Subject: Hexacopter for checking landing and navigation beacons

We make measuring equipment for airfields and sell it through dealers, who also repair it. Their customers check landing beacons and VOR stations, and today they wait for a manned aircraft. We want a folding hexacopter that carries a VHF/UHF signal analyzer with its own antenna. Please design both, for about 100 sets a year.

The analyzer must cover everything from marker beacons at 75 MHz to glide paths at 335 MHz. In flight its antenna must be at least 300 mm below the electronics, with no structure beside it. The analyzer must meet IP43 and also work on the ground, off the aircraft, from its own battery. The aircraft flies in dry weather from paved ground.

Ready to measure, the set may weigh 12.5 kg. It must hover for 15 minutes and land with a fifth of its charge left. Customers own other instruments that hang on two 12 mm tubes at 155 mm centres, so keep that fitting and rate it for 6 kg. At that load the aircraft must stand a 2 g landing, and come down under control if one motor stops.

Crews travel by car and by airliner. Folded, the set must fit into 750 x 750 x 850 mm, and one person must set it up without tools. No flight battery may exceed 100 Wh, the cabin limit. Dealers must be able to change propeller blades, batteries and motor controllers with hand tools and no soldering.

This is a premium product: reliability and service come before price, though waste does not. We have our own machine shop, printers and assembly benches, and regular suppliers for castings, mouldings, composites, sheet metal, rubber, springs, circuit boards and finishing.

**Design reasoning**

**1. Lift for 6 kg and for fifteen minutes**

I estimate 9.4 kg for the carrier and 2 kg for the analyzer with its adapter, so 11.4 kg flies on a measuring job. With 6 kg of payload it is 15.4 kg, or 151 N.

Six two-blade rotors of 533 mm stand 562 mm from the centre, which leaves about 29 mm between discs. I expect 50 N from each at 4,800 rpm. The arms rise by 8 degrees, so the total is 6 x 50 x cos 8° = 297 N, nearly twice the heaviest weight.

Rotors of 400 mm would allow shorter arms. Hover power rises roughly as the diameter falls, from an estimated 1,460 W to 1,950 W, and the endurance target would just be missed.

The motors drive directly. Hover should take about 0.51 N m, and 0.51 x 15.4 / 11.4 = 0.69 N m with full payload. If the set comes out at its limit of 12.5 kg, that becomes 0.51 x 16.5 / 11.4 = 0.74 N m, 6% more than the 0.7 N m at which a stator 10 mm high can last. The stators are therefore 13 mm high, for 0.7 x 13 / 10 = 0.9 N m lasting and 1.4 peak. With their longer magnets, bells and shafts they add 0.3 kg to the set.

**2. Batteries that may enter a cabin**

One large battery would be simplest, but it would hold 600 Wh. Six packs of 22.2 V and 4.5 Ah hold 99.9 Wh each. They lie between the arms, two in series and three in parallel, for 44.4 V. Each slides into a bay and latches by hand.

**3. Arms that fold without crossing**

The hinges are 174 mm apart and the arms 402 mm long, so arms that swing flat would lie across their neighbours. Plug-in arms would leave six loose pieces and six power contacts to handle on site. The arms therefore fold down by 88 degrees, into height that the antenna demands anyway.

- **Stop:** full thrust gives 50 N x 402 mm = 20 N m at the hinge. The pivot is low, so thrust presses the arm root's back against the bracket: about 480 N at its upper edge, 42 mm above the pivot.
- **Lock:** a hand knob with an eccentric hook draws the arm to this stop. It carries the arm's weight, also in a hard landing, but never thrust.
- **Tube:** 28 x 26 mm carbon. Where it leaves the root, 50 N x 366 mm over a section modulus of 553 mm³ gives 33 MPa.

**4. An antenna with nothing beside it**

A half-wave dipole for 75 MHz would be 2 m long. I use a short dipole, 230 mm over its elements, with an active balun. It hangs on a carbon pole, 394 mm below the lowest metal of the analyzer's antenna fitting.

Fixed legs would leave two 556 mm carbon skids beside it. The legs therefore swing out by 75 degrees after take-off and lift the skids above the analyzer.

**5. Landing loads that miss the gears**

In a 2 g landing each leg takes 151 N, 202 mm outside its pivot: 30.5 N m. A servo of 2.5 N m peak cannot hold that directly. A crank and twin links stand 8 degrees past dead centre instead, with the crank against a pin. The links' lever is 34 mm, so they carry about 895 N. The stop pin takes 895 x 9.1 / 17 = 480 N, and the crank turns on its own 8 mm pin.

The 8 degrees exceed the half tooth, 7.2 degrees, by which the 25-tooth spline can be off. Lifting a leg takes an estimated 0.9 N m at its pivot and less than 1 N m at the crank. The servo gives 1.2 N m rated, and a spring helps.

**6. A frame of two plates**

Two 1.5 mm plates of aluminium 7075 stand 50 mm apart, joined by hinge brackets and posts. Carbon laminate of equal thickness would weigh a little over half. I accept the mass because the lower plate is also the ground plane for the control radio's antennas, and one sheet then serves both plates. Over each leg unit a milled block ties both plates together, so that landing moments do not bend the lower one alone.

**7. A payload that cannot drop through its rubber**

The two 12 mm rails carry a plate with four rubber dampers. The payload's carrier plate lies on top of them, so they work in compression. It measures 88 x 100 mm over a 72 mm hole and stays caught if the rubber tears. At 2 g, 30 N on each clamp, 78 mm from its hanger, bends the rail to 27 MPa.

**8. A case that sheds rain**

An aluminium chassis, four pillars and a coupling carry the analyzer metal on metal; the shell carries itself, its sockets and the link antennas, and its floor is clamped between the chassis and the antenna pole's flange. Foam tape seals both hoods against the middle cover, and grommets seal the pillars. Four screws and one plug release the analyzer, which has its own 14.4 V battery. In flight it gets 18 V from the carrier.

**9. Wires through six hinges**

Each arm has one 6 mm loom for power and signals. A bell-mouthed guide leads it into the root, and a spiral in the tube holds the spare length that folding draws out. In the pod, the motor controller's leads end in keyed plugs, one to the loom and one to the motor. Air enters through the pod's slotted cover, passes the controller and leaves through the motor bell.

**Making**

- **Laser cut:** frame plates, adapter plates, chassis and links. Close holes are drilled or reamed afterwards.
- **Milled or turned from aluminium 6061:** brackets, roots, motor mounts, motor bases, bells and leg fittings. At 100 to 600 a year they need no dies. Inner corners mostly have radii of 3 to 6 mm to suit the cutters.
- **Moulded:** blades, packs, bays, knobs and vent covers. At 600 or more a year they repay tools, and they have draft.
- **Printed in ASA and painted:** the analyzer's shell and the top cover, with one or two of each piece in a set.
- **Die cut:** foam pads, rubber buffers and the cells' seat plates.
- **Bought:** carbon tubes, cells, stators with magnets, bearings, servos, dampers, connectors and cased electronics.

**Assembly and service**

1. Screw the brackets and radio to the lower plate.
2. Build motors, pods and arms on the bench, then hang the arms.
3. Add bays and power board, and plug in the looms.
4. Fit the payload rails and leg units.
5. Screw the satellite mast to the upper plate from below, close the frame with this plate, then add flight controller, cover and locks.
6. Fit the legs, then the analyzer and its antenna.
7. Slide in the packs and fit the propellers last.

Two screws free a propeller, whose blades then come off by one screw and lock nut each. Four screws open a pod and free its controller.

**Check against the brief**

- **75 to 335 MHz:** the balun is rated for 70 to 410 MHz; the receiver's own range is still to be worked out, and sensitivity to be tested.
- **Antenna clearance, 300 mm:** met with the skids raised, 394 mm to the antenna fitting and about 357 mm to the drooping tips of the link antennas.
- **IP43:** to be tested; the seam between the trays and the hoods and cover on them still needs a seal.
- **Use on the ground:** met, by the analyzer's own battery of 14.4 V x 2 Ah = 28.8 Wh. The antenna pole's socket reaches 10 mm below the case's feet, so it must be unscrewed before the case stands level. This opens three screw holes, against IP43, so the feet must become over 10 mm longer. The link antennas droop lower still and must be turned up at their knuckles.
- **12.5 kg:** estimated 11.4 kg, but it may come out near 12.3 kg with all its metal pieces, which leaves only 0.2 kg; to be weighed, and any excess must come off the frame plates and brackets.
- **15 minutes:** 600 Wh x 0.8 / 1,460 W gives 20 minutes. A set of 12.5 kg would take 1,460 W x (12.5 / 11.4)^1.5 = 1,680 W and hover for 17 minutes; to be tested.
- **6 kg on the rails:** rail stress, peak thrust and lasting motor torque allow it. The rails are 12 mm tubes at 155 mm centres, as asked, but bonded elbows close their ends. Whether the customers' clamps open is to be asked; if not, the rails' ends must. A set of 12.3 kg means 16.3 kg with full payload, and 0.51 x 16.3 / 11.4 = 0.73 N m. The motors' lasting 0.9 N m is a fifth above the 0.74 N m that I estimate for a set of 12.5 kg; to be tested.
- **2 g landing:** leg loads are worked out for 15.4 kg, and a set of 12.5 kg would raise them by 7%; stresses in legs and frame, and the legs' flex toward the ground, must be worked out first, then the whole frame is to be tested.
- **One motor stopped:** with the opposite rotor idle, four give 198 N against 151 N, or 162 N with a set of 12.5 kg. Each then needs up to 0.74 x 6 / 4 = 1.1 N m, more than its lasting torque, so the aircraft must land at once. Heading can no longer be controlled independently. The flight controller therefore needs a mode, not specified yet, that lets the heading drift and holds only level, position and descent, so the aircraft may turn as it comes down; to be tested.
- **Folded size:** met, about 650 x 590 x 740 mm with the satellite mast down, within 750 x 750 x 850 mm.
- **Set-up without tools:** met for flight, as lock knobs, blades, mast collar and pack latches work by hand. Missed for ground use: the analyzer's four screws and the pole's one need a key, and thumb screws must replace them.
- **100 Wh:** met, 99.9 Wh.
- **Dealer repairs:** met for blades, packs and controllers, by screws, latches and plugs. The analyzer's battery is screwed in under a hood, and a plug for its lead is still to be specified. A whole arm is a bench job, because its loom unplugs under the upper plate.
- **Premium price level:** not costed.

Two more weak spots remain. The antenna clears flat ground by only 31 mm, which suits paving but not grass. The control radio and the analyzer's data link share 2.4 GHz and must be tested together.

design.py (build123d, millimetres) builds the pieces and their assembly, and ends with product, the parts list, where each made piece names the folder of its shop programs. Its other words: bodies: what moves as one, the first standing still; joins: how the copies of a body hold; joints: a tree, each at 0 in the pose drawn; stops: copies that meet at the end of a range; loops: pins that close a linkage; followers: pushed along until they touch; springs: their two ends; cables: drawn only; order: each copy with the way it comes from, and how far; show: about six seconds of the product at work; yearly: how many are made in a year; spec: the ratings, loads, sizes and flows of such a product; drives: what moves each axis; tools: tool points with their payload; balances: it walks, flies, swims or balances. Part 1 of 4:

FILE: design.py
"""Folding heavy-lift hexacopter with retracting legs, carrying a VHF/UHF navigation signal analyzer and its dipole."""

import math

from build123d import *


# Threads, fits; every machine screw that goes into metal has a locking patch
PITCH = {2: 0.4, 2.5: 0.45, 3: 0.5, 4: 0.7}
CLEAR = {2: 2.4, 2.5: 2.9, 3: 3.4, 4: 4.5}
PRESS, RUN, BOND = 0.02, 0.05, 0.1  # on the diameter: pressed pins, running pivots, epoxy line
LEAD, SLIT, SAW_D = 0.5, 2, 40
PIVOT_D, BUSH_D, BUSH_L, PIVOT_UNDER = 5, 7, 5, 0.02  # ISO 3547 bushes in H7 seats, on shoulders of 4.98
SHOULDER_D = 4
SHOULDER_SCREWS = {SHOULDER_D: (7.5, 1.6, 2, 3), PIVOT_D: (9, 2, 2.5, 4)}  # head, its height, key, thread
HINGE_TAIL, BLADE_TAIL, LEG_TAIL = 5.5, 5.5, 6.5  # lengths of their threads

# Centre frame
ARMS = range(6)
PLATE_T, LOWER_Z, FRAME_GAP = 1.5, 620, 50
PLATE_THREAD, LOCK_THREAD = 8, 5  # depths for the screws through a plate
DECK_Z = LOWER_Z + PLATE_T
UPPER_Z = DECK_Z + FRAME_GAP
TOP_Z = UPPER_Z + PLATE_T
LOWER_REACH, UPPER_REACH, TONGUE_HALF, SILL_R = 184, 156, 22, 162
POST_R, POST_TURN, POST_D, SPACER_H = 62, 15, 6, 8
POWER_D, POWER_T, POWER_TAB, PLUG_R, PLUG = 136, 2, (85.9, 15), 52, (10, 16, 8)
PLUG_PINS, PLUG_LUGS, PLUG_PIN_D, PLUG_LUG_D = [(0, -3.6), (0, 3.6)], [(6, -6.75), (6, 6.75)], 2.8, 1.7  # XT60PW: 7.2 between the poles, two lugs 6 ahead of them
PLUG_FACE, PLUG_NOSE, LOOM_PLUG_L = 8, 7.4, 21
CONTACT_PINS = [(x, y) for x in (76, 82) for y in (-9, 9)]
LEAD_HOLE_R, LEAD_HOLE_D, LEAD_TURNS = 50, 22, (0, 60, 180, 240)  # radio, servo, payload, servo
HATCH_X, HATCH = 44, (20, 42)
LOWER_WINDOW, UPPER_WINDOW = ((96, 18), (146, 32)), ((108, 28), (146, 37))  # x, half width; the upper plate stays whole under the mast's foot and over the packs' noses
COVER_WINDOWS = [((0, 0), (40, 26)), ((-HATCH_X, 0), HATCH), ((0, 44), (44, 20)), ((0, -44), (44, 20))]  # middle, size
CONTROLLER, REGULATOR, RADIO = (64, 42, 19), (66, 34, 13), (68, 48, 21)
EAR_X, EAR_OUT, EAR_T, ANCHOR, ANCHOR_D, ANCHOR_H = 24, 5, 2, (18, 9, 0.8), 6, 4
REGULATOR_POST, REGULATOR_SOCKETS = 10, ((26, -14), (26, 1))  # in, out
REGULATOR_POLES, REGULATOR_PITCH = (2, 4), 3.96  # JST VH
FIN_R, FIN_TURNS, FIN_FOOT, FIN_H = 166, (120, 300), (26, 12, 2), 31
COVER_RINGS, COVER_WALL = ((76, 0), (68, 20), (42, 29), (22, 34)), 1.6  # half across flats, height

# Arm hinge and lock
HINGE_R, HINGE_UP, HINGE_DROP = 174, 6, 26
DIHEDRAL, FOLD = 8, 88
BRACKET_BACK, BRACKET_WALL, BRACKET_HALF, BRACKET_SCREW_Y = 153, 7, 21.5, 18
BRACKET_SCREW_R = BRACKET_BACK + BRACKET_WALL / 2
ROOT_HALF, ROOT_LUG_R, ROOT_RIB, ROOT_END, ROOT_WEB_Z, ROOT_BORE = 16, 5.5, 8, 36, -18, 17
ROOT_KNEE, ROOT_TOE, ROOT_SCREW_X, PIVOT_SEAT, HINGE_SCREW_L = (7.5, -23.3), 7, (12, 29), 2, 8
FERRULE_BORE, FERRULE_L = 20, 34
BUFFER, BUFFER_AT, BAR_BACK, BAR_TOP = (8, 32, 5), 8.7, SILL_R - HINGE_R + 5.2, -7
LOOM_D, LOOM_UP, CLAMP_HOLE = 6, 30, 20
GUIDE_D, GUIDE_MOUTH, GUIDE_SEAT, GUIDE_L, GUIDE_THROAT, GUIDE_FLARE = 27, -8.5, -4, 13.5, 7.5, 15
STUD_X, STUD_D, STUD_L, STUD_SUNK = -1, 4, 16, 7
KNOB_H, KNOB_WEB, KNOB_NOSE, KNOB_TAIL, KNOB_GROOVE, KNOB_PEG_R, UNLOCK = 13, 3.8, 15, 21, (6.8, 12.1, 5.9), 15, 60
KNOB_STEP, KNOB_CAM, DETENT_R, DETENT_D, DETENT_H = 8.5, 0.8, 21, 4, 0.4
LOCK_SCREW_L, LOCK_SPRING_D, LOCK_WIRE, LOCK_COILS, LOCK_FREE = 12, 7.2, 0.9, 3, 10
LOCK_FITTED = LOCK_SCREW_L - PLATE_T - KNOB_WEB  # 25 N; 28 N and 740 MPa over the nub

# Arm and motor pod, measured from the tube's axis
ARM_L, ARM_D, ARM_START = 402, 28, 4
POD_D, POD_WALL, POD_BOTTOM, POD_TOP, POD_DECK = 71, 3, -12, 9, 3
SOCKET_D, SOCKET_MOUTH, SOCKET_FLOOR, SOCKET_CLOCK, NECK_X, NECK_HALF = 33, -76, -53, -64, -41, 11
PINCH_X, PINCH_Z, PINCH_SEAT, PINCH_HALF, PINCH_BOTTOM = (-71, -61), -17, 4, 6, -21
ESC_D, ESC_Z, BOARD_T, ESC_SCREW_R, ESC_SCREW_Z, ESC_BOSS_D = 63, -6, 1.6, 28.5, -8, 5.6
DECK_VENT_R, DECK_VENT_D, DECK_VENT_TURNS, LOOM_HOLE, LOOM_Z, GROMMET_L = 25, 13, (0, 90, 180), 14, -1, 6
POD_PAIR, MOTOR_PAIR, MOTOR_PAIR_Y = (22, LOOM_HOLE - BOND, 5.2), (20, 10.4, 5.2), -19
INLINE_GRIP, INLINE_NOSE = 8, 5  # of a mated pair's length, the plug shows 8
GRILLE_T, GRILLE_STARTS, GRILLE_END, GRILLE_SLOTS, GRILLE_SLOT = 1.5, (14.5, 7), 23.5, 16, 1.6  # short and long slots in turn
MOTOR_SCREW_R, MOTOR_PILOT_D, MOTOR_FLANGE_D, MOTOR_FLANGE_Z, MOTOR_POST_D = 15, 20, 38, 14, 22
DISH_D, DISH_SLOTS, DISH_SLOT = 63, 14, (22, 28, 4)
BEARING_BORE, BEARING_D, BEARING_W, BEARING_Z, PRELOAD_H = 8, 16, 5, (9, 29), 1
STATOR_D, STATOR_H, STATOR_Z, TEETH, POLES = 60, 13, 18, 24, 28
BELL_D, BELL_Z, BELL_ROOF, BELL_TOP, BELL_VENT_R, BELL_VENT_D = 67, 14, 35, 40, 22, 12
BELL_SEAMS, BELL_CONE = ((16.5, 0.5, 0.2), (36, 0.7, 0.4)), (1.5, 3.6)  # height, width, depth; in, down
MAGNET_D, MAGNET_Z, MAGNET_H = 65, 17, 15
SHAFT_HEAD_D, SHAFT_HEAD_H, SHAFT_SHORT = 11, 2.5, 0.3

# Propeller, 21 x 7 inch: 19 N in hover at 2950 rpm, 50 N at 4800 rpm, where each blade pulls 700 N on its pivot
PROP_D, BLADE_PIVOT, BLADE_ROOT_R, BLADE_ROOT_T, THRUST_T, BLADE_PLAY = 533, 20, 8, 4.4, 0.8, 0.3
HUB_W, HUB_T, HUB_CAP_T, HUB_SCREW_X, BLADE_SPRING_H = 18, 6, 2, 9, 1
HUB_GAP = BLADE_ROOT_T + 2 * THRUST_T + BLADE_SPRING_H
HUB_STACK = HUB_T + HUB_GAP + HUB_CAP_T
BLADE_L = PROP_D / 2 - BLADE_PIVOT
BLADE_FOLD = 90 + round(math.degrees(math.asin(2 * BLADE_PLAY / HUB_W)))
BLADE_ROWS = (  # from the pivot: leading edge y, z; trailing edge y, z; thickness; land at the edges; camber
    (5, 7, 0, -7, 0, 3.8, 3, 0), (14, 7.6, 0, -8, 0, 3.9, 2.6, 0.2), (24, 10, 0.2, -12.5, -1.6, 3.9, 1.8, 0.7), (35, 13, 0.4, -21, -5, 3.8, 1.2, 1.6),
    (48, 15, 0.6, -27, -7.6, 3.6, 1, 2.3), (64, 15.3, 0.6, -25.4, -7.2, 3.4, 1, 2.6), (85, 15, 0.5, -23.4, -6.5, 3.1, 0.9, 2.6), (115, 14.3, 0.4, -20.8, -5.7, 2.8, 0.9, 2.5),
    (150, 13.2, 0.2, -18.2, -4.9, 2.5, 0.8, 2.3), (185, 11.8, 0, -15.6, -3.8, 2.1, 0.8, 2), (215, 10.2, -0.3, -13.4, -3.2, 1.8, 0.8, 1.7), (235, 8, -0.7, -11.8, -2.9, 1.6, 0.8, 1.4),
    (BLADE_L, 2.5, -1, -10.5, -2.4, 1.3, 0.8, 0.8))
CAMBER_LINE = ((0, 0), (0.1, 0.5), (0.35, 1), (0.7, 0.7), (1, 0))  # share of the chord, share of the camber

# Flight packs and bays, measured from the frame's centre and the packs' middle plane
PACK_Z, PACK_WALL = DECK_Z + FRAME_GAP / 2, 2.4
TUB_ROWS = ((89, 39, 23.9), (101, 39.1, 24), (160, 45, 24.7))  # x, half width, half height
CAP_ROWS = (TUB_ROWS[-1], (197, 44.6, 24.3), (202, 43, 21.5))
PACK_BACK, PACK_RIM, PACK_FACE = TUB_ROWS[0][0], TUB_ROWS[-1][0], CAP_ROWS[2][0]
TONGUE_T, TONGUE_H, BARB, BARB_L, LATCH_TRAVEL, NOSE_CHAMFER = 1.2, 1.5, 2.2, 12, 0.3, 1.2
GRIP_X, GRIP_HALF, GRIP_FLOOR, GRIP_RIBS = (180, 195), 15, 43.7, 4
RUNNER_Y, RUNNER_W, RUNNER_PLAY = 33, 2.5, 0.25
PACK_PAD, ROOF_PAD_AT, NOSE_PAD_Y, NOSE_RECESS = (10, 16, 1.5), (96, 22), 27, 0.5
CELLS_X, CELLS, PAD_X, PAD = 103, (85, 72, 40), 143, (20, 60, 3)
CELL_SEAT, CELL_SEAT_T, CELL_SEAT_SLOT, CELL_LEAD_Z, END_SQUEEZE = (72, 41, 3), 2, (28, 7), 10, 0.5
CELL_SEAT_X, END_PLATE_X = CELLS_X - 2 * CELL_SEAT_T, CELLS_X + CELLS[0] + CELL_SEAT_T - END_SQUEEZE
CAP_RIB_T, CAP_RIB_Z, CAP_RIBS_Y = 1.4, 14.2, (-34, -17, 0, 17, 34)
CONTACT_W, CONTACT_H, CONTACT_BLADES, CONTACT_BLADE, CONTACT_GAP = 26, 10, (-9, -3, 3, 9), (7.5, 1, 5), 0.5
CONTACT_Z = SPACER_H + POWER_T + (CONTACT_H - FRAME_GAP) / 2
SOCKET_EAR_X, SOCKET_SCREW_X, SOCKET_SCREW_Y, SOCKET_BOSS_D = 95, 92.4, 17.5, 7.6
GAUGE_X, GAUGE, GAUGE_SCREW_Y = 194, (76, 26), 33
SENSE_AT, BUS_AT = (0, 9), (24, -9.5)
LAMPS_Y, LAMP, BUTTON_Y, BUTTON_D = (-27, -17.5, -8, 1.5), (2, 8), 21, 16
BAY_WALL, BAY_BOSS, BAY_PEG, BAY_TOP_PEG = 2.4, (82, 27), (125, 48.3), (128, 43.7)
FINGER_X, FINGER_Z, FINGER_T, FINGER_TIP = 132, (11, 39), 3.4, (194, 55.5)

# Satellite mast
MAST_X, MAST_FOOT_D, MAST_FOOT_T, MAST_SCREW_R = -94, 24, 5, 8.7
MAST_SCREW_L, MAST_HOLE, FLAT_HEAD_D, FLAT_RIM = 6, 2.7, 4.7, 0.4  # ISO 14581 M2.5
KNUCKLE_D, KNUCKLE_Z, KNUCKLE_SLOT, KNUCKLE_PIN = 7, 32, 3, 2
COLLAR_D, COLLAR_Z, COLLAR_H, STEM_TOP, STEM_STOP_Z = 10, -7, 20, 41, 27
COLLAR_LIFT = STEM_STOP_Z - 1.9 - COLLAR_Z - COLLAR_H
STEM_D, DRAG_Z, DRAG_RING, DRAG_GROOVE = 6.8, 9, (5.5, 1), 1.3
ROD_D, ROD_SUNK, SEAT_Z, SEAT_H, PUCK_D, PUCK_H = 4, 10, 176, 14, 62, 10

# Retracting legs, for the leg on +y
SIDES = range(2)
LEG_PIVOT, SPLAY, RETRACT = (104, 556), 20.5, 75
LEG_D, LEG_START, SKID_D, SKID_L, BUMPER_D, BUMPER_L, BUMPER_SUNK = 25, 17, 18, 556, 30, 36, 31
LEG_L = (LEG_PIVOT[1] - BUMPER_D / 2) / math.cos(math.radians(SPLAY))
CHEEK_IN, CHEEK_OUT, CHEEK_R, RETRACT_WEB, RETRACT_END = 8, 14, 8, 5, 165
RETRACT_X, RETRACT_SCREW_Y, BLOCK_BOLT_Y, BLOCK_ENDS, BLOCK_POST, BLOCK_ROOF = 10.5, 146, 122, (116, 141), 6.4, 9
GUARD, GUARD_SCREW_X, GUARD_THREAD, SERVO_THREAD = (60, 16), 8, 5.5, 7
SERVO_AT, SERVO, SERVO_SHAFT, SERVO_NOSE, SERVO_EAR = (146, 601), (37, 40, 20), 10, 7.5, 2.5
SPLINE_TEETH, SPLINE_D, SPLINE_ROOT = 25, 5.9, 5.4  # standard servo: 25 T
SERVO_HOLES = [(SERVO_SHAFT - SERVO[1] / 2 + y, z) for y in (-24, 24) for z in (-5, 5)]  # standard servo: 48 x 10
CRANK_L, CRANK_T, CRANK_HALF, LINK_L, LINK_T, LINK_PLAY, LINK_PIN, STOP_PIN = 32, 4, 4.5, 31, 2, 0.2, 4, (17, 6)
CRANK_PIN, CRANK_HUB_D, CRANK_HUB, CRANK_SEAT, EYE_FACE = 8, 14, (-5.9, 6.2), 2.3, -6
SLEEVE_D, SLEEVE_TOP, SLEEVE_END, LUG_AT = 30, -13, -46, (23, -26)
LEG_PINCH_Y, LEG_PINCH_Z, SPRING_POST_Z, SPRING_TOP, SPRING_X, SPRING_D, SPRING_WIRE = -18, (-26, -41), -33.5, (104, 610), -21, 8, 1
LEG_COLLAR_AT, LEG_COLLAR_H, LEG_COLLAR_D, LEG_SAW = 168, 10, 29, (-30, -24)
LEG_BOLT_Z, TEE_PEG_Z, TEE_PEG_D = -36, 25, 6
TEE_L, TEE_H, TEE_GAP, TEE_EAR, TEE_SEAT, TEE_SCREWS = 62, 40, 0.05, 4, 10.5, [(s * x, z) for s in (-1, 1) for x, z in ((22, 15.5), (18.5, 34))]

# Payload rails and adapter
RAIL_Y, RAIL_Z, RAIL_D, RAIL_L = 77.5, 570, 12, 316  # gimbal rails: 12 mm at 155 centres
BRACE_Z, BRACE_D, BRACE_L, CROSS_X = 603, 10, 276, 156
HANGER_X, CLAMP_X, CLAMP_T, EYE_WALL, CLAMP_SCREW, CLAMP_FOOT, HANGER_PINCH = 125, 47, 8, 2.5, 11, 9, 10.5
ADAPTER_T, DAMPER_AT, DAMPER_D, DAMPER_H = 2, (36, 42), 15, 15
ADAPTER_Z = RAIL_Z - CLAMP_FOOT
CARRIER_Z = ADAPTER_Z + DAMPER_H
CUP_D, CUP_SCREW_R, CUP_TURNS = 62, 18, (60, 120, 240, 300)

# Analyzer, measured from the seam between hoods and trays
SEAM_Z, CASE_END, CASE_HALF, CASE_END_HALF, WAIST, CASE_WALL = 474, 165, 84, 66, 47, 2
HOOD_CORNER, HOOD_RIDGE, CASE_TOP = (152, 46, 62.5), (50, 71), 64
TRAY_DEPTH, TRAY_LEAN, TRAY_WALL, TRAY_SPLIT = 22, 0.27, 2.5, 50
FOOT_X, FOOT_HALF, FOOT_WIDE, FOOT_DEPTH, LINK_Z = 103, 62, 20, 32, -20
CHASSIS_T, COAX_HOLE = 3, 6.8
CHASSIS_Z = TRAY_WALL - TRAY_DEPTH
CHASSIS_TOP = CHASSIS_Z + CHASSIS_T
PILLAR_AT, PILLAR_D, HOOD_SCREW, SADDLE_DEPTH = (24, 36), 8, (58, 66), 28
TRAY_SCREW, BELLY_SCREW, SADDLE_SCREW, SADDLE_T = (142, 28), (44, 38), (64, 22), 2.5
BREATHER_X, BREATHER_Z, BREATHER, BREATHER_HOLE = -23, 20, (13, 0.4), 5
COVER_END, ARCH_R, HOOD_MOUTH, LIP_T = WAIST - 0.4, 3, CASE_WALL - 0.1, 1.7
HOOD_SEAL, SEAL_GAP, PILLAR_HOLE, PILLAR_GRIP = (3, 2), 1.4, 11, 0.4  # IP43: tape squeezed by 30%, grommets by 20%
COUPLING, COUPLING_D, COUPLING_TOP, COUPLING_SCREW_Z, COUPLING_POCKET = (64, 88, 4), 54, 74, 71.2, (34, 5)
CARD, CARD_SCREW, STANDOFFS = (88, 116), (39, 53), (6, 18)
RECEIVER_Z = CHASSIS_TOP + STANDOFFS[0]
PROCESSOR_Z = RECEIVER_Z + BOARD_T + STANDOFFS[1]
SHIELD, SHIELD_SCREW, SHIELD_ANNEX, SHIELD_MIDDLE_Y, SHIELD_EAR = (84, 56, 9), (38, 24), (17, -55), 25.5, (20, -51)
ANTENNA_JACKS = [(-39.5, 43), (-39.5, 35)]  # outside socket, dipole
MODULE_X, MODULE, MODULE_SCREW_Y = 106, (56, 64, 26), 36
SOCKET_Z, SOCKET_PAD, ROUND_D, SMA_D = -11, (77, 82), 8, 6.35  # SMA: 1/4-36
ROUND_SOCKETS, SMA_X = ((30, 1), (-30, 1), (30, -1)), -24  # LAN, power, satellite; antenna input
KEYPAD, PANEL_LAMPS = (112, 15, 0.6), (-41, -21, 21, 41)
WHIP_KNEE, WHIP_L, WHIP_DROOP = 34, 162, 19.5

# Dipole
POLE_D, POLE_SOCKET_H, POLE_SUNK, POLE_SCREW_R, POLE_FLANGE_T = 14, 20, 16, 13.5, 3
BAR, BAR_Z, BAR_HUB, BAR_SLOPE, BAR_SUNK, LID_T = (14, 242, 13), 31, (20, 44, 8), 7, 10, 1.5
POLE_PLUG_SUNK, POLE_PLUG_L = 0.5, 15
ELEMENT_D, ELEMENT_L, BALUN = 4, 106, (8, 18, 6)

ADD, CUT, KEEP = Mode.ADD, Mode.SUBTRACT, Mode.INTERSECT
STANDING = (Align.CENTER, Align.CENTER, Align.MIN)
X, Y, Z = Vector(1, 0, 0), Vector(0, 1, 0), Vector(0, 0, 1)


# Features

def polar(r, angle):
    return r * math.cos(math.radians(angle)), r * math.sin(math.radians(angle))


def spun(point, angle):
    c, s = polar(1, angle)
    return (point[0] * c - point[1] * s, point[0] * s + point[1] * c, *point[2:])


def corners(x, y):
    return [(x, y), (-x, y), (-x, -y), (x, -y)]


def mirrored(half):
    """An outline that is symmetric about its first axis, from its upper half."""
    return [*half, *((p[0], -p[1], *p[2:]) for p in reversed(half) if p[1])]


def outline(points, plane=Plane.XY):
    """A polygon; a third number rounds that corner."""
    if sum(a[0] * b[1] - a[1] * b[0] for a, b in zip(points, [*points[1:], points[0]])) < 0:
        points = points[::-1]
    with BuildSketch(plane) as drawn:
        Polygon(*(p[:2] for p in points), align=None)
        for r in sorted({p[2] for p in points if len(p) > 2}):
            vertices = drawn.vertices()
            fillet([vertices.sort_by_distance((p[0], p[1], 0))[0] for p in points if p[2:] == (r,)], r)
    return drawn.sketch


def pad(w, h, r, plane=Plane.XY):
    return outline([(*p, r) for p in corners(w / 2, h / 2)], plane)


def eye(d, lug, r, plane=Plane.XY):
    """A round with lugs (x0, x1, y0, y1), blended in with radius r."""
    with BuildSketch(plane) as drawn:
        Circle(d / 2)
        for x0, x1, y0, y1 in lug:
            with Locations(((x0 + x1) / 2, (y0 + y1) / 2)):
                Rectangle(x1 - x0, y1 - y0)
        fillet([v for v in drawn.vertices() if abs(math.hypot(v.X, v.Y) - d / 2) < 1e-4 and any(x0 - 1e-4 < v.X < x1 + 1e-4 and y0 - 1e-4 < v.Y < y1 + 1e-4 for x0, x1, y0, y1 in lug)], r)
    return drawn.sketch


def block(xs, ys, zs, mode=ADD):
    with Locations((sum(xs) / 2, sum(ys) / 2, sum(zs) / 2)):
        Box(abs(xs[1] - xs[0]), abs(ys[1] - ys[0]), abs(zs[1] - zs[0]), mode=mode)


def rod(at, way, d, length, mode=ADD, end_d=None):
    with Locations(Plane(at, z_dir=way)):
        if end_d is None:
            Cylinder(d / 2, length, align=STANDING, mode=mode)
        else:
            Cone(d / 2, end_d / 2, length, align=STANDING, mode=mode)


def bore(at, way, d, depth, lead=0):
    rod(at, way, d, depth, CUT)
    if lead:
        rod(at, way, d + 2 * lead, lead, CUT, d)


def tapped(at, way, size, depth):
    """A blind thread, drilled three pitches deeper."""
    bore(at, way, size, depth)
    bore(at, way, size - PITCH[size], depth + 3 * PITCH[size])


def holes(points, d, z=0, depth=20):
    with Locations(*((x, y, z) for x, y in points)):
        Cylinder(d / 2, depth, align=STANDING, mode=CUT)


def turned(profile, mode=ADD):
    revolve(outline(profile, Plane.XZ), Axis.Z, mode=mode)


def hex_socket(z, across, depth):
    extrude(outline([polar(across / math.sqrt(3), 60 * k) for k in range(6)], Plane.XY.offset(z)), -depth, mode=CUT)


def faceted(faces, inset=0):
    """The convex body behind planes, each given by three points and moved in by inset."""
    with BuildPart() as body:
        Box(400, 240, 200)
        for a, b, c in faces:
            normal = (Vector(b) - Vector(a)).cross(Vector(c) - Vector(a)).normalized()
            normal *= math.copysign(1, normal.dot(Vector(a)))
            split(bisect_by=Plane(Vector(a) - normal * inset, z_dir=normal), keep=Keep.BOTTOM)
    return body.part


# Standard parts

def make_ring(d, hole, height):
    with BuildPart() as part:
        rod((0, 0, 0), Z, d, height)
        bore((0, 0, 0), Z, hole, height)
    return part.part


def make_cap_screw(size, length):
    head, key = {2: (3.8, 1.5), 2.5: (4.5, 2), 3: (5.5, 2.5)}[size]
    with BuildPart() as part:
        rod((0, 0, 0), Z, head, size)
        rod((0, 0, 0), -Z, size, length)
        hex_socket(size, key, size / 2)
    return part.part


def make_button_screw(size, length):
    head, height, key = {3: (5.7, 1.65, 2), 4: (7.6, 2.2, 2.5)}[size]
    with BuildPart() as part:
        turned([(0, -length), (size / 2, -length), (size / 2, 0), (head / 2, 0), (head / 2, height / 4), (key * 0.7, height), (0, height)])
        hex_socket(height, key, height * 0.6)
    return part.part


def make_tapping_screw(size, length):
    head, height = {2.2: (4.2, 1.8), 2.9: (5.5, 2.4)}[size]
    with BuildPart() as part:
        turned([(0, -length), (size / 10, -length), (size / 2, size * 0.8 - length), (size / 2, 0), (head / 2, 0), (head / 2, height * 0.6), (head / 3, height), (0, height)])
    return part.part


def make_shoulder_screw(length, d=SHOULDER_D, tail=3.8):
    head, height, key, size = SHOULDER_SCREWS[d]
    with BuildPart() as part:
        rod((0, 0, 0), Z, head, height)
        rod((0, 0, 0), -Z, d - PIVOT_UNDER * (d == PIVOT_D), length)
        rod((0, 0, -length), -Z, size, tail)
        hex_socket(height, key, 0.75 * height)
    return part.part


def make_set_screw():
    with BuildPart() as part:
        rod((0, 0, 0), -Z, 3, 4)
        hex_socket(0, 1.5, 1.5)
    return part.part


def make_nut(size):
    across, body, height = {2.5: (5, 2, 2.75), 3: (5.5, 2.4, 4), 4: (7, 3.2, 5)}[size]
    with BuildPart() as part:
        extrude(outline([polar(across / math.sqrt(3), 60 * k) for k in range(6)]), body)
        rod((0, 0, body), Z, 0.94 * across, height - body, end_d=0.8 * across)
        bore((0, 0, 0), Z, size, height)
    return part.part


def make_anchor_nut():
    # Bonded to a plate's inner face by its foot, which only keeps it from turning
    with BuildPart() as part:
        extrude(pad(*ANCHOR[:2], 3), ANCHOR[2])
        rod((0, 0, 0), Z, ANCHOR_D, ANCHOR_H)
        bore((0, 0, 0), Z, 3, ANCHOR_H)
    return part.part


def make_flat_screw():
    # Only its head's rim stands out of the plate, 0.6 clear of the pack below
    r, tip = FLAT_HEAD_D / 2, FLAT_RIM - MAST_SCREW_L
    with BuildPart() as part:
        turned([(0, tip), (1.25, tip), (1.25, 1.25 - r), (r, 0), (r, FLAT_RIM), (0, FLAT_RIM)])
        hex_socket(FLAT_RIM, 2, 0.9)
    return part.part


def make_o_ring(inside, cord):
    with BuildPart() as part:
        Torus((inside + cord) / 2, cord / 2)
    return part.part


def make_insert():
    with BuildPart() as part:
        rod((0, 0, 0), -Z, 4, 4)
        bore((0, 0, 0), -Z, 3, 4)
    return part.part


def make_pin(d, length):
    with BuildPart() as part:
        rod((0, 0, 0), Z, d, length)
        chamfer(part.edges().filter_by(GeomType.CIRCLE), d / 10)
    return part.part


def make_standoff(length, stud=0):
    with BuildPart() as part:
        extrude(outline([polar(5.5 / math.sqrt(3), 60 * k) for k in range(6)]), length)
        bore((0, 0, length), -Z, 3, min(length - 1, 9))
        if stud:
            rod((0, 0, 0), -Z, 3, stud)
        else:
            bore((0, 0, 0), Z, 3, 9)
    return part.part


def make_tube(d, length, *cross_holes):
    """Roll-wrapped carbon tube with a 1 mm wall; a cross hole is given by its height, its way and its diameter."""
    with BuildPart() as part:
        rod((0, 0, 0), Z, d, length)
        bore((0, 0, 0), Z, d - 2, length)
        for z, way, hole in cross_holes:
            bore((0, 0, z), way, hole, d)
    return part.part


def make_grommet(hole, inside, length):
    """A rubber sleeve with a flange, 3% over its hole and slit where it goes over leads"""
    with BuildPart() as part:
        rod((0, 0, 0), Z, hole + 3, 1)
        rod((0, 0, 0), -Z, hole * 1.03, length)
        bore((0, 0, 1), -Z, inside, length + 1)
    return part.part


def make_edge_trim():
    # Lines the hatch over the flight controller's socket
    width, length = HATCH
    with BuildPart() as part:
        extrude(pad(width + 2, length + 2, 7), 1)
        extrude(pad(width + 0.4, length + 0.4, 6.2), -3)
        extrude(pad(width - 2, length - 2, 5), 3, both=True, mode=CUT)
    return part.part


def inline_nose(size, inset):
    """The keyed section by which an inline plug enters its socket, at the socket's mouth."""
    length, width, height = size
    y, z = width / 2 - 0.5 - inset, height / 2 - inset
    return outline([(-y, -z), (y, -z), (y, z - 1), (y - 1, z), (-y, z)], Plane.YZ.offset(length - INLINE_GRIP))


def make_inline_socket(size, round_sides=False):
    # Bonded into the pod
    length, width, height = size
    with BuildPart() as part:
        extrude(pad(width, height, 1, Plane.YZ), length - INLINE_GRIP)
        if round_sides:
            rod((0, 0, 0), X, width, length, KEEP)
        extrude(inline_nose(size, 0.8), -INLINE_NOSE, mode=CUT)
    return part.part


def make_inline_plug(size):
    # On the speed controller's leads
    length, width, height = size
    with BuildPart() as part:
        extrude(pad(width - 1, height, 1, Plane.YZ.offset(length)), -INLINE_GRIP)
        extrude(inline_nose(size, 0.8 - PRESS), -INLINE_NOSE)
    return part.part


def make_fin():
    # Quarter-wave antenna of the control radio; the lower plate is its ground plane
    with BuildPart() as part:
        extrude(pad(*FIN_FOOT[:2], 4), FIN_FOOT[2])
        extrude(outline([(-9, 0), (9, 0), (4, FIN_H, 3), (-4, FIN_H, 3)], Plane.XZ), 2, both=True)
    return part.part


def ears(size):
    return [(s * EAR_X, s * (size[1] / 2 + EAR_OUT)) for s in (-1, 1)]


def make_unit(size):
    """A cased electronic unit with cooling grooves and two ears"""
    with BuildPart() as part:
        extrude(pad(size[0], size[1], 4), size[2])
        for y in (-12, -6, 0, 6, 12):
            block((6 - size[0] / 2, size[0] / 2 - 6), (y - 1, y + 1), (size[2] - 1, size[2]), CUT)
        for x, y in ears(size):
            extrude(pad(8, 18, 3.5, Plane((x, y - math.copysign(EAR_OUT, y), 0))), EAR_T)
        holes(ears(size), CLEAR[3])
    return part.part


# Centre frame

POSTS = [polar(POST_R, POST_TURN + 60 * k) for k in ARMS]
BRACKET_SCREWS = [spun((BRACKET_SCREW_R, s * BRACKET_SCREW_Y), 30 + 60 * k) for k in ARMS for s in (-1, 1)]
BAY_SCREWS = [spun((BAY_BOSS[0], s * BAY_BOSS[1]), 60 * k) for k in ARMS for s in (-1, 1)]
BLOCK_BOLTS, GEAR_SCREWS = ([spun((s * RETRACT_X, y), 180 * k) for k in SIDES for s in (-1, 1)] for y in (BLOCK_BOLT_Y, RETRACT_SCREW_Y))
BLOCK_SCREWS = [(0, BLOCK_BOLT_Y), (0, -BLOCK_BOLT_Y)]
REGULATOR_FEET, RADIO_SCREWS = [(-y, x) for x, y in ears(REGULATOR)], [(x, -y) for x, y in ears(RADIO)]
LEAD_HOLES = [polar(LEAD_HOLE_R, turn) for turn in LEAD_TURNS]
BAY_PEGS, BAY_TOP_PEGS = ([spun((x, s * y), 60 * k) for k in ARMS for s in (-1, 1)] for x, y in (BAY_PEG, BAY_TOP_PEG))
LOCK_SCREWS = [polar(BRACKET_SCREW_R, 30 + 60 * k) for k in ARMS]
DETENTS = [spun((BRACKET_SCREW_R + x, y), 30 + 60 * k) for k in ARMS for x, y in (polar(-DETENT_R, 0), polar(-DETENT_R, UNLOCK))]
MAST_THREADS = [polar(MAST_SCREW_R, 45 + 90 * k) for k in range(4)]
MAST_SCREWS = [(MAST_X + x, y) for x, y in MAST_THREADS]


def frame_plate(lobe, tongue, window):
    """Six lobes at the packs, six tongues at the arms and a window in each lobe, each given by its half"""
    sector = [*mirrored(lobe)[::-1], *(spun(p, 30) for p in mirrored(tongue)[::-1])]
    extrude(outline([spun(p, 60 * k) for k in ARMS for p in sector]), PLATE_T)
    opening = outline(mirrored([(*corner, 7) for corner in window]))
    extrude([Rot(0, 0, 60 * k) * opening.face() for k in ARMS], PLATE_T, mode=CUT)
    holes(BRACKET_SCREWS + POSTS + BLOCK_BOLTS, CLEAR[3])


def make_lower_plate():
    with BuildPart() as part:
        frame_plate([(162, 55, 8), (LOWER_REACH, 40, 6)], [(SILL_R, TONGUE_HALF, 2)], LOWER_WINDOW)
        holes(corners(HANGER_X, RAIL_Y) + GEAR_SCREWS + BAY_SCREWS + RADIO_SCREWS, CLEAR[3])
        holes(BAY_PEGS, 3.2)
        holes(LEAD_HOLES, LEAD_HOLE_D)  # a finger plugs each lead into the socket right above
    return part.part


def make_upper_plate():
    notch_half, notch_r, tip_r, arc_w = 3.5, 162, 172, 3.4
    short = math.degrees((arc_w - 3.1) / 2 / KNOB_PEG_R)
    with BuildPart() as part:
        frame_plate([(UPPER_REACH, 50, 8)], [(tip_r, TONGUE_HALF, 3), (tip_r, notch_half, 1), (notch_r, notch_half, 3)], UPPER_WINDOW)
        holes(ears(CONTROLLER) + BLOCK_SCREWS, CLEAR[3])
        holes(GEAR_SCREWS[::2], CLEAR[3])  # for the key; it reaches the other two through the arcs
        for at in MAST_SCREWS:
            bore((*at, 0), Z, MAST_HOLE, PLATE_T, (FLAT_HEAD_D - MAST_HOLE) / 2)
        holes(LOCK_SCREWS, SHOULDER_D + 0.1)
        holes(DETENTS, DETENT_D + 0.1)
        holes(BAY_TOP_PEGS, 2.3)
        for at, size in [((HATCH_X, 0), HATCH), *COVER_WINDOWS]:  # the hatch, and windows under the top cover that let out the regulator's heat
            extrude(pad(*size, 6, Plane((*at, 0))), PLATE_T, mode=CUT)
        with BuildSketch():  # arcs that limit the lock knobs
            with PolarLocations(BRACKET_SCREW_R, 6, 30):
                SlotArc(Edge.make_circle(KNOB_PEG_R, start_angle=180 + short, end_angle=180 + UNLOCK - short), arc_w)
        extrude(amount=PLATE_T, mode=CUT)
    return part.part


def make_gear_block():
    # Straddles the loom over a retract bracket and turns a 2 g landing's 22 N m, and 15 N m along the skid, into push and pull in the plates
    outer, inner, roof = RETRACT_X + BLOCK_POST / 2, RETRACT_X - BLOCK_POST / 2, FRAME_GAP - BLOCK_ROOF
    portal = [(-outer, 0), (-inner, 0), (-inner, roof, 5.5), (inner, roof, 5.5), (inner, 0), (outer, 0), (outer, FRAME_GAP), (-outer, FRAME_GAP)]
    with BuildPart() as part:
        extrude(outline(portal, Plane.XZ.offset(-BLOCK_ENDS[0])), BLOCK_ENDS[0] - BLOCK_ENDS[1])
        holes(BLOCK_BOLTS[:2], CLEAR[3], depth=FRAME_GAP)
        holes(BLOCK_SCREWS[:1], 3, roof - 1)
    return part.part


def on_buffer(along, behind):
    """A point of the bracket, measured from where the folded root's ribs meet the middle of the buffer."""
    x, z = spun((BUFFER_AT + along, -behind), ROOT_TOE)
    x, z = spun((ROOT_KNEE[0] + x, ROOT_KNEE[1] + HINGE_DROP + z), DIHEDRAL - FOLD)
    return x, z + HINGE_UP


def make_hinge_bracket():
    back, face, cheek = BRACKET_BACK - HINGE_R, BRACKET_BACK + BRACKET_WALL - HINGE_R, ROOT_HALF + 0.15
    end, seat = BUFFER[0] / 2, BUFFER[2]
    # A bar under the cheeks carries the buffer, 16 from the pivot: 20 N on the folded pod press it with 500 N, a dropped arm with 2000 N
    foot = on_buffer(end, seat)
    bar = [(BAR_BACK, 0, 5.2), (BAR_BACK, foot[1], 2), foot, (*on_buffer(-end - 5.5, seat), 5.2), (9, 1.5, 5)]
    with BuildPart() as part:
        extrude(outline([(back, 0), *bar, (face + 6, FRAME_GAP), (back, FRAME_GAP)], Plane.XZ), BRACKET_HALF, both=True)
        extrude(outline([(-cheek, BAR_TOP, 5.2), (cheek, BAR_TOP, 5.2), (cheek, FRAME_GAP), (-cheek, FRAME_GAP)], Plane.YZ.offset(face)), 30, mode=CUT)
        extrude(pad(24, 11, 5.2, Plane((back, 0, 11), x_dir=Y, z_dir=X)), BRACKET_WALL, mode=CUT)
        bore((back, 0, LOOM_UP), X, CLAMP_HOLE, BRACKET_WALL)  # the loom's plug passes, then its strain relief sits here
        for s in (-1, 1):
            bore((0, s * BRACKET_HALF, HINGE_UP), Y * -s, BUSH_D, BRACKET_HALF, 0.3)
        for y in (-BRACKET_SCREW_Y, 0, BRACKET_SCREW_Y):
            tapped((BRACKET_SCREW_R - HINGE_R, y, FRAME_GAP), -Z, 3, PLATE_THREAD if y else LOCK_THREAD)
            if y:
                tapped((BRACKET_SCREW_R - HINGE_R, y, 0), Z, 3, PLATE_THREAD)
    return part.part


def make_buffer():
    # 90 Shore A
    with BuildPart() as part:
        extrude(pad(*BUFFER[:2], 2), BUFFER[2])
    return part.part


KNOB_PLAN = mirrored([(-KNOB_TAIL - 4, 3.5, 3), (2, 8, 6), (*polar(KNOB_NOSE, 36), 1.5), (KNOB_NOSE + 2.8, 0, 7)])
KNOB_RIB = mirrored([(-KNOB_TAIL - 3.5, 3.1, 2.6), (0, 6.6, 6), (KNOB_NOSE - 1, 4.8, 4)])


def knob_groove():
    """The hook that swings over the arm's stud and bears 300 N, three times a hard landing. Its wall is eccentric and draws the arm up to its stop"""
    inner, outer, depth = KNOB_GROOVE
    with BuildPart() as groove:
        rod((0, -KNOB_CAM, -1), Z, 2 * outer, depth + 1, end_d=2 * outer - 0.2)
        rod((0, 0, -1), Z, 2 * inner, depth + 1, CUT, 2 * inner + 0.2)
        extrude(outline([(0, 0), polar(60, -70), polar(60, 70)]), KNOB_H, both=True, mode=KEEP)
    return groove.part


def make_lock_knob():
    groove, depth = knob_groove(), KNOB_GROOVE[2]
    with BuildPart() as part:
        extrude(outline(KNOB_PLAN), KNOB_STEP, taper=1)
        extrude(outline(KNOB_RIB, Plane.XY.offset(KNOB_STEP)), KNOB_H - KNOB_STEP, taper=1)
        add(groove, mode=CUT)
        rod((0, 0, KNOB_H), -Z, 8.6, KNOB_H - KNOB_WEB, CUT, 8.2)  # well of the spring
        bore((0, 0, 0), Z, SHOULDER_D + 0.2, KNOB_H)
        for pocket, floor in (([(-22.5, 1.6, 1), (-15.5, 2.6, 1)], 2), ([(-13.7, 2.9, 1), (-6, 4, 1)], 2), ([(6, 3.4, 1), (11.4, 2.6, 1)], depth + 2.6)):
            extrude(outline(mirrored(pocket), Plane.XY.offset(KNOB_H)), KNOB_H - floor, dir=-Z, taper=1, mode=CUT)
        rod((-KNOB_PEG_R, 0, 0), -Z, 3, PLATE_T - 0.2)
        rod((-DETENT_R, 0, 0), -Z, DETENT_D, DETENT_H, end_d=1.8)  # the spring presses this nub into the plate, shut and open: about 10 N on the tail
    return part.part


def make_lock_spring():
    # Seated between the knob's web and the screw's head
    with BuildPart() as part:
        rod((0, 0, 0), Z, LOCK_SPRING_D, LOCK_FITTED)
        bore((0, 0, 0), Z, LOCK_SPRING_D - 2 * LOCK_WIRE, LOCK_FITTED)
    return part.part


def cover_dome(inset):
    rings = [(half - inset * (1 if k < 2 else 0.3), z - inset * (0, 0.6, 1, 1)[k]) for k, (half, z) in enumerate(COVER_RINGS)]
    with BuildPart() as dome:
        loft([outline([polar(half * 2 / math.sqrt(3), 30 + 60 * k) for k in ARMS], Plane.XY.offset(z)) for half, z in rings], ruled=True)
    return dome.part


def make_top_cover():
    skin, room = cover_dome(0), cover_dome(COVER_WALL)
    with BuildPart() as part:
        add(skin)
        add(room, mode=CUT)
        for at in POSTS[::2]:  # screw wells
            rod((*at, 0), Z, 10, COVER_RINGS[2][1])
        add(skin, mode=KEEP)
        holes(POSTS[::2], 7, COVER_WALL, 40)
        holes(POSTS[::2], CLEAR[3])
        block((-COVER_RINGS[0][0] - 1, -COVER_RINGS[1][0]), (8, 16), (0, 8), CUT)  # satellite lead
    return part.part


def make_power_board():
    # Carries the packs' contacts on six tabs, joins them, feeds the arms and bears the regulator
    reach, half = POWER_TAB
    foot = math.sqrt((POWER_D / 2) ** 2 - half ** 2)
    with BuildPart() as part:
        with BuildSketch() as plan:
            Circle(POWER_D / 2)
            with PolarLocations(reach / 2, 6):
                RectangleRounded(reach, 2 * half, 1)
            fillet([plan.vertices().sort_by_distance((*spun((foot, s * half), 60 * k), 0))[0] for k in ARMS for s in (-1, 1)], 3)
        extrude(amount=POWER_T)
        holes(POSTS + REGULATOR_FEET, 3.2)
        for pins, d in ((PLUG_PINS, PLUG_PIN_D), (PLUG_LUGS, PLUG_LUG_D)):
            holes([spun((PLUG_R + x, y), 30 + 60 * k) for k in ARMS for x, y in pins], d)
        holes([spun(pin, 60 * k) for k in ARMS for pin in CONTACT_PINS], PLUG_PIN_D)
    return part.part


def plug_section(inset, x):
    width, height = PLUG[1] / 2 - inset, PLUG[2] - inset
    return outline([(-width, inset), (width, inset), (width, height - 2), (width - 2, height), (-width, height)], Plane.YZ.offset(x))


def make_power_plug():
    with BuildPart() as part:
        extrude(plug_section(0, PLUG_FACE), -PLUG[0])
        extrude(plug_section(1, PLUG_FACE), PLUG_NOSE)
    return part.part


def make_loom_plug():
    # Its hood grips the loom, whose cores are soldered to the contacts
    with BuildPart() as part:
        extrude(plug_section(0, PLUG_FACE), LOOM_PLUG_L - 5)
        extrude(plug_section(0.5, PLUG_FACE), LOOM_PLUG_L)
        extrude(plug_section(1 + PRESS, PLUG_FACE), PLUG_NOSE, mode=CUT)
        bore((PLUG_FACE + PLUG_NOSE, 0, PLUG[2] / 2), X, LOOM_D, LOOM_PLUG_L)
    return part.part


# Flight packs

def pack_body(rows, inset=0, ends=(0, 0)):
    """A smooth-cornered body through rows, moved in by inset; ends shift its first and last row along x."""
    shifts = [ends[0], *[ends[1] / 2] * (len(rows) - 2), ends[1]]
    with BuildPart() as body:
        loft([pad(2 * (w - inset), 2 * (h - inset), 4 - inset, Plane.YZ.offset(x + shift)) for (x, w, h), shift in zip(rows, shifts)], ruled=True)
    return body.part


def rim_band(inset, height, mode):
    _, w, h = TUB_ROWS[-1]
    extrude(pad(2 * (w - inset), 2 * (h - inset), 4 - inset, Plane.YZ.offset(PACK_RIM)), height, mode=mode)


def contact_window(x, more=0):
    return outline(corners(CONTACT_W / 2 + more, CONTACT_H / 2 + more), Plane((x, 0, CONTACT_Z), x_dir=Y, z_dir=X))


def make_pack_tub():
    (_, rim_half, rim_top), inside, nose = TUB_ROWS[-1], PACK_BACK + PACK_WALL, PACK_BACK + NOSE_CHAMFER
    skin, room = pack_body(TUB_ROWS), pack_body(TUB_ROWS, PACK_WALL, (PACK_WALL, 0))
    skin = skin.chamfer(NOSE_CHAMFER, None, skin.faces().sort_by(Axis.X)[0].edges())
    room = room.fillet(1, room.faces().sort_by(Axis.X)[0].edges())
    top, bottom, root = FRAME_GAP / 2 - RUNNER_PLAY, -FRAME_GAP / 2, rim_top - 1
    with BuildPart() as part:
        add(skin)
        for s in (-1, 1):  # level runners: the pack lies on the lower pair, and the upper pair just clears the upper plate
            runners = [(nose, -root), (nose + 4, bottom), (PACK_RIM, bottom), (PACK_RIM, top), (nose + 4, top), (nose, root)]
            extrude(outline(runners, Plane.XZ.offset(s * RUNNER_Y)), RUNNER_W / 2, both=True)
        rim_band(PACK_WALL - TONGUE_T + 0.02, TONGUE_H, ADD)
        add(room, mode=CUT)
        rim_band(PACK_WALL, TONGUE_H, CUT)
        above = CONTACT_Z + CONTACT_H / 2 + 2
        for y, low in ((-27, -18), (-16, above), (0, above), (16, above), (27, -18)):  # ribs under the cells' seat plate
            extrude(outline([(y + w, z) for w, z in ((-0.8, low), (0.8, low), (0.8, 18), (-0.8, 18))], Plane.YZ.offset(inside)), CELL_SEAT_X - inside, taper=0.6)
        for s in (-1, 1):  # latch barbs, bosses of the socket, whose screws come from outside, and seats of the nose pads
            barb = ((PACK_RIM - BARB_L, rim_half - 2.5, rim_half - 1.3, 7.8), (PACK_RIM, rim_half - 1.3, rim_half + BARB, 8))
            loft([outline([(s * heel, -h), (s * tip, -h), (s * tip, h), (s * heel, h)], Plane.YZ.offset(x)) for x, heel, tip, h in barb])
            rod((inside, s * SOCKET_SCREW_Y, CONTACT_Z), X, SOCKET_BOSS_D, SOCKET_EAR_X - inside, end_d=SOCKET_BOSS_D - 0.2)
            rod((PACK_BACK, s * SOCKET_SCREW_Y, CONTACT_Z), X, 5, SOCKET_SCREW_X - PACK_BACK, CUT, 4.9)
            bore((SOCKET_EAR_X, s * SOCKET_SCREW_Y, CONTACT_Z), -X, CLEAR[2.5], SOCKET_EAR_X - PACK_BACK)
            extrude(pad(PACK_PAD[0] + 0.6, PACK_PAD[1] + 0.6, 2.3, Plane((PACK_BACK, s * NOSE_PAD_Y, 0), x_dir=Y, z_dir=X)), NOSE_RECESS, mode=CUT)
        loft([contact_window(PACK_BACK), contact_window(inside - 0.6), contact_window(inside, 0.6)], ruled=True, mode=CUT)
    return part.part


def make_pack_pad():
    # Two under the upper plate hold a pack's nose down on its runners, two on the nose hold its barbs against the catches; each is squeezed by 30%
    with BuildPart() as part:
        extrude(pad(*PACK_PAD[:2], 2), PACK_PAD[2])
    return part.part


def grip_panel():
    """What the ribbed grip takes out of the cap's +y side."""
    length = GRIP_X[1] - GRIP_X[0]
    with BuildPart() as panel:
        extrude(pad(length, 2 * GRIP_HALF, 1.5, Plane((sum(GRIP_X) / 2, GRIP_FLOOR, 0), x_dir=X, z_dir=Y)), 3)
        for k in range(1, GRIP_RIBS + 1):
            x = GRIP_X[0] + k * length / (GRIP_RIBS + 1)
            block((x - 0.6, x + 0.6), (GRIP_FLOOR, GRIP_FLOOR + 0.7), (2 - GRIP_HALF, GRIP_HALF - 2), CUT)
    return panel.part

def make_pack_cap():
    inside = PACK_FACE - PACK_WALL
    skin, room, grip = pack_body(CAP_ROWS), pack_body(CAP_ROWS, PACK_WALL, (0, -PACK_WALL)), grip_panel()
    with BuildPart() as part:
        add(skin)
        add(room, mode=CUT)
        # Ribs round the gauge board carry the cells' end plate, clear of the board's screws
        half, top, floor = CAP_ROWS[1][1] - 1, CAP_ROWS[1][2] - 1, Plane.YZ.offset(inside)
        for s in (-1, 1):
            for (y0, y1), (z0, z1) in [((-half, half), (CAP_RIB_Z - CAP_RIB_T / 2, CAP_RIB_Z + CAP_RIB_T / 2)), *(((y - CAP_RIB_T / 2, y + CAP_RIB_T / 2), (CAP_RIB_Z, top)) for y in CAP_RIBS_Y)]:
                extrude(outline([(y0, s * z0), (y1, s * z0), (y1, s * z1), (y0, s * z1)], floor), inside - END_PLATE_X - CELL_SEAT_T, dir=-X, taper=0.6)
        add(skin, mode=KEEP)
        add([grip, grip.rotate(Axis.X, 180)], mode=CUT)
        rim_band(PACK_WALL - TONGUE_T, TONGUE_H + 0.1, CUT)
        for y in LAMPS_Y:
            block((inside, PACK_FACE), (y - LAMP[0] / 2, y + LAMP[0] / 2), (-LAMP[1] / 2, LAMP[1] / 2), CUT)
        bore((PACK_FACE, BUTTON_Y, 0), -X, BUTTON_D + 0.6, PACK_WALL, 0.8)
        for y in (-GAUGE_SCREW_Y, GAUGE_SCREW_Y):  # bosses of the gauge board
            rod((inside, y, 0), -X, 4.9, inside - GAUGE_X - BOARD_T, end_d=4.7)
            bore((GAUGE_X + BOARD_T, y, 0), X, 1.75, PACK_FACE - 1 - GAUGE_X - BOARD_T)
    return part.part


def make_light_guide():
    inside = PACK_FACE - PACK_WALL
    with BuildPart() as part:
        block((inside - 1.5, inside), (LAMPS_Y[0] - 2.5, LAMPS_Y[-1] + 2.5), (-6, 6))
        for y in LAMPS_Y:
            block((inside, PACK_FACE - 0.4), (y - LAMP[0] / 2 + 0.1, y + LAMP[0] / 2 - 0.1), (0.1 - LAMP[1] / 2, LAMP[1] / 2 - 0.1))
    return part.part


def make_gauge_board():
    # Charge gauge
    with BuildPart() as part:
        extrude(pad(*GAUGE, 2), BOARD_T)
        holes([(-GAUGE_SCREW_Y, 0), (GAUGE_SCREW_Y, 0)], 2.4)
    return part.part


def make_pack_button():
    height = PACK_FACE - GAUGE_X - BOARD_T
    with BuildPart() as part:
        block((-3, 3), (-3, 3), (0, height - 3))
        rod((0, 0, height - 3), Z, BUTTON_D, 3)
        rod((0, 0, height), -Z, 5, 0.6, CUT, 3)
    return part.part


def make_cells():
    # Six pouch cells in one sleeve
    length, width, height = CELLS
    with BuildPart() as part:
        extrude(pad(width, height, 2, Plane.YZ), length)
        for k in range(1, 6):
            for s in (-1, 1):
                block((0, length), (s * (width / 2 - 0.8), s * width / 2), (height * (k / 6 - 0.5) - 0.4, height * (k / 6 - 0.5) + 0.4), CUT)
    return part.part


def make_end_pad():
    # Squeezed by a quarter as the cap is welded on
    with BuildPart() as part:
        extrude(pad(*CELL_SEAT), CELL_SEAT_T)
    return part.part


def make_end_plate():
    # Spreads a fall of 1 m on the cap over the cells' whole end, 0.5 MPa, and bends 0.6 between the cap's ribs
    with BuildPart() as part:
        extrude(pad(*CELL_SEAT), CELL_SEAT_T)
    return part.part


def cell_seat():
    with BuildSketch() as plan:
        RectangleRounded(*CELL_SEAT)
        with Locations((0, CELL_LEAD_Z)):  # the cells' leads
            SlotOverall(*CELL_SEAT_SLOT, mode=CUT)
    return plan.sketch


def make_seat_plate():
    # Spreads a knock on the pack's nose over the cells' whole end: 0.5 MPa after a fall of 1 m
    with BuildPart() as part:
        extrude(cell_seat(), CELL_SEAT_T)
    return part.part


def make_seat_pad():
    with BuildPart() as part:
        extrude(cell_seat(), CELL_SEAT_T)
    return part.part


def make_cell_pad():
    with BuildPart() as part:
        extrude(pad(PAD[0], PAD[1], 3), PAD[2])
    return part.part


def make_pack_socket():
    # Bonded to the seat plate and soldered to the cells' leads in the open, by the cups on its top; it goes in with the cells, and two screws draw it home from outside.
    # The funnels catch a blade 1 mm aside or 1.2 mm high or low
    ear, back, (length, thickness, height) = SOCKET_EAR_X - PACK_BACK, CELL_SEAT_X - PACK_BACK, CONTACT_BLADE
    with BuildPart() as part:
        block((0, back), (0.05 - CONTACT_W / 2, CONTACT_W / 2 - 0.05), (0.05 - CONTACT_H / 2, CONTACT_H / 2 - 0.05))
        chamfer(part.faces().sort_by(Axis.X)[0].edges(), LEAD)
        extrude(pad(2 * SOCKET_SCREW_Y + 7, CONTACT_H - 0.1, 3, Plane.YZ.offset(ear)), back - ear)
        for s in (-1, 1):
            bore((ear, s * SOCKET_SCREW_Y, 0), X, 2.5, back - ear)
        for y in CONTACT_BLADES:
            half = thickness / 2 + 0.1
            slot = [(0, half + 0.9), (2.5, half), (length + 0.2, half)]
            extrude(outline(mirrored(slot), Plane((0, y, 0))), height / 2 + 1.2, both=True, mode=CUT)
    return part.part


def make_bay_contact():
    # Four pointed blades, two for power and two for data; it stands on the power board by six pins, and the bay's wall stops the pack short of its face
    length, thickness, height = CONTACT_BLADE
    with BuildPart() as part:
        block((CONTACT_PINS[0][0] - 4 - PACK_BACK, -CONTACT_GAP), (-CONTACT_W / 2, CONTACT_W / 2), (-CONTACT_H / 2, CONTACT_H / 2))
        for y in CONTACT_BLADES:
            tip = length - CONTACT_GAP
            extrude(outline(mirrored([(-CONTACT_GAP, thickness / 2), (tip - 1, thickness / 2), (tip, 0.15)]), Plane((0, y, 0))), height / 2, both=True)
    return part.part


BAY_SILL = FRAME_GAP / 2 + CONTACT_Z - CONTACT_H / 2 - 0.3


def finger_notch():
    """The room under the latch fingers, through which a key reaches the hinge screws."""
    with BuildPart() as notch:
        extrude(outline([(FINGER_X - 1, -1), (FINGER_X + FINGER_Z[0], FINGER_Z[0]), (250, FINGER_Z[0]), (250, -1)], Plane.XZ), 100, both=True)
    return notch.part


def make_bay():
    (back, nose, _), (neck, _, _), (rim, half, _) = TUB_ROWS
    back, side, catch, lip = back - LATCH_TRAVEL, half + BARB + 0.3, rim - 0.15, half + 0.15  # by its draft, the catch meets the barb at the barb's lower edge
    # The walls centre the pack's nose before it meets the blades. Each catch overlaps its barb by 1.8 and takes about 6 N at the tip;
    # finger and thumb slide in behind the flared tips, spread them and pull the pack by its ribbed grips
    inner = [(back, nose + 0.2, 0.8), (neck, nose + 0.3), (rim - BARB_L - 1, half - 0.9), (rim - 1.5, side), (catch, side), (catch, lip), (catch + 2, lip), (171, side), (178, side), FINGER_TIP]
    outer = [(FINGER_TIP[0] - 1.2, FINGER_TIP[1] + 2.4), (177.2, side + FINGER_T), (rim - 2, side + FINGER_T), (rim - BARB_L - 1.6, half - 0.9 + FINGER_T), (120, 41.3 + FINGER_T), (neck, nose + 0.3 + BAY_WALL),
             (back - BAY_WALL, nose + 0.2 + BAY_WALL)]
    notch = finger_notch()
    with BuildPart() as part:
        extrude(outline(mirrored(inner + outer)), FRAME_GAP, taper=0.6)
        extrude(outline([(FINGER_X - 1, FRAME_GAP + 1), (FINGER_X + FRAME_GAP - FINGER_Z[1], FINGER_Z[1]), (200, FINGER_Z[1]), (200, FRAME_GAP + 1)], Plane.XZ), 70, both=True, mode=CUT)
        add(notch, mode=CUT)
        extrude(outline(mirrored([(BAY_SILL, CONTACT_W / 2 + 0.4), (FRAME_GAP, CONTACT_W / 2 + 2.5)]), Plane((80, 0, 0), x_dir=Z, z_dir=X)), 12, mode=CUT)
        for s in (-1, 1):
            rod((BAY_BOSS[0], s * BAY_BOSS[1], 0), Z, 6.2, 9, end_d=5.9)
            extrude(outline([(BAY_BOSS[0] + 3 + x, s * BAY_BOSS[1] + y) for x, y in corners(2, 1)]), 7, taper=1)
            bore((BAY_BOSS[0], s * BAY_BOSS[1], 0), Z, 2.3, 9)
            rod((BAY_PEG[0], s * BAY_PEG[1], 0), Z, 10, 2.2)  # pegs into both plates hold the root of each finger
            rod((BAY_PEG[0], s * BAY_PEG[1], 0), -Z, 3, PLATE_T - 0.2)
            rod((BAY_TOP_PEG[0], s * BAY_TOP_PEG[1], FRAME_GAP), Z, 2.1, PLATE_T - 0.2, end_d=1.8)
    return part.part


# Arm

def make_arm_root():
    lean, keel = math.radians(DIHEDRAL), -HINGE_DROP - ROOT_LUG_R
    back = lambda z: (BRACKET_BACK + BRACKET_WALL - HINGE_R + (z + HINGE_DROP) * math.sin(lean)) / math.cos(lean)  # meets the bracket's wall
    toe = ROOT_KNEE[1] + (ROOT_END - ROOT_KNEE[0]) * math.tan(math.radians(ROOT_TOE))
    side = [(back(ROOT_HALF), ROOT_HALF), (back(-16), -16, 4), (-3.5, keel, 5), (4, keel, 4), (*ROOT_KNEE, 7.2), (ROOT_END, toe), (ROOT_END, -10), (22, 2, 8), (20, ROOT_HALF)]
    between = (ROOT_RIB - ROOT_HALF, ROOT_HALF - ROOT_RIB)
    with BuildPart() as part:
        extrude(outline(side, Plane.XZ), ROOT_HALF, both=True)
        with BuildSketch(Plane.YZ.offset(ARM_START)):  # round shoulders
            with Locations((0, ROOT_HALF)):
                Rectangle(2 * ROOT_HALF + 2, 2 * ROOT_HALF)
            Circle(ROOT_HALF, mode=CUT)
        extrude(amount=ROOT_END, mode=CUT)
        block((-20, ROOT_END), between, (keel, ROOT_WEB_Z), CUT)
        bore((ARM_START, 0, 0), X, ARM_D + BOND, ROOT_END)
        bore((ARM_START, 0, 0), -X, ROOT_BORE, 20)
        # Seat of the loom guide, and a channel below it that keeps the loom off the metal and out of the stop
        bore((GUIDE_SEAT, 0, 0), -X, GUIDE_D + 0.4, 20)
        block((-20, GUIDE_SEAT), between, (keel, 0), CUT)
        for s in (-1, 1):
            bore((0, s * ROOT_HALF, -HINGE_DROP), Y * -s, PIVOT_D, PIVOT_SEAT, 0.3)
            bore((0, s * ROOT_HALF, -HINGE_DROP), Y * -s, 4, ROOT_RIB)
        bore((STUD_X, 0, ROOT_HALF), -Z, STUD_D - PRESS, ROOT_HALF, 0.3)
        holes([(x, 0) for x in ROOT_SCREW_X], CLEAR[3], ROOT_WEB_Z, 8)
    return part.part


FERRULE_R = (ARM_D - 2 - BOND) / 2
FERRULE_OUTSIDE = [(FERRULE_R, 0), (FERRULE_R, FERRULE_L - 1), (FERRULE_R - 1, FERRULE_L)]
FERRULE_INSIDE = [(FERRULE_BORE / 2, 0), (FERRULE_BORE / 2, FERRULE_L - 1), (FERRULE_BORE / 2 + 1, FERRULE_L)]
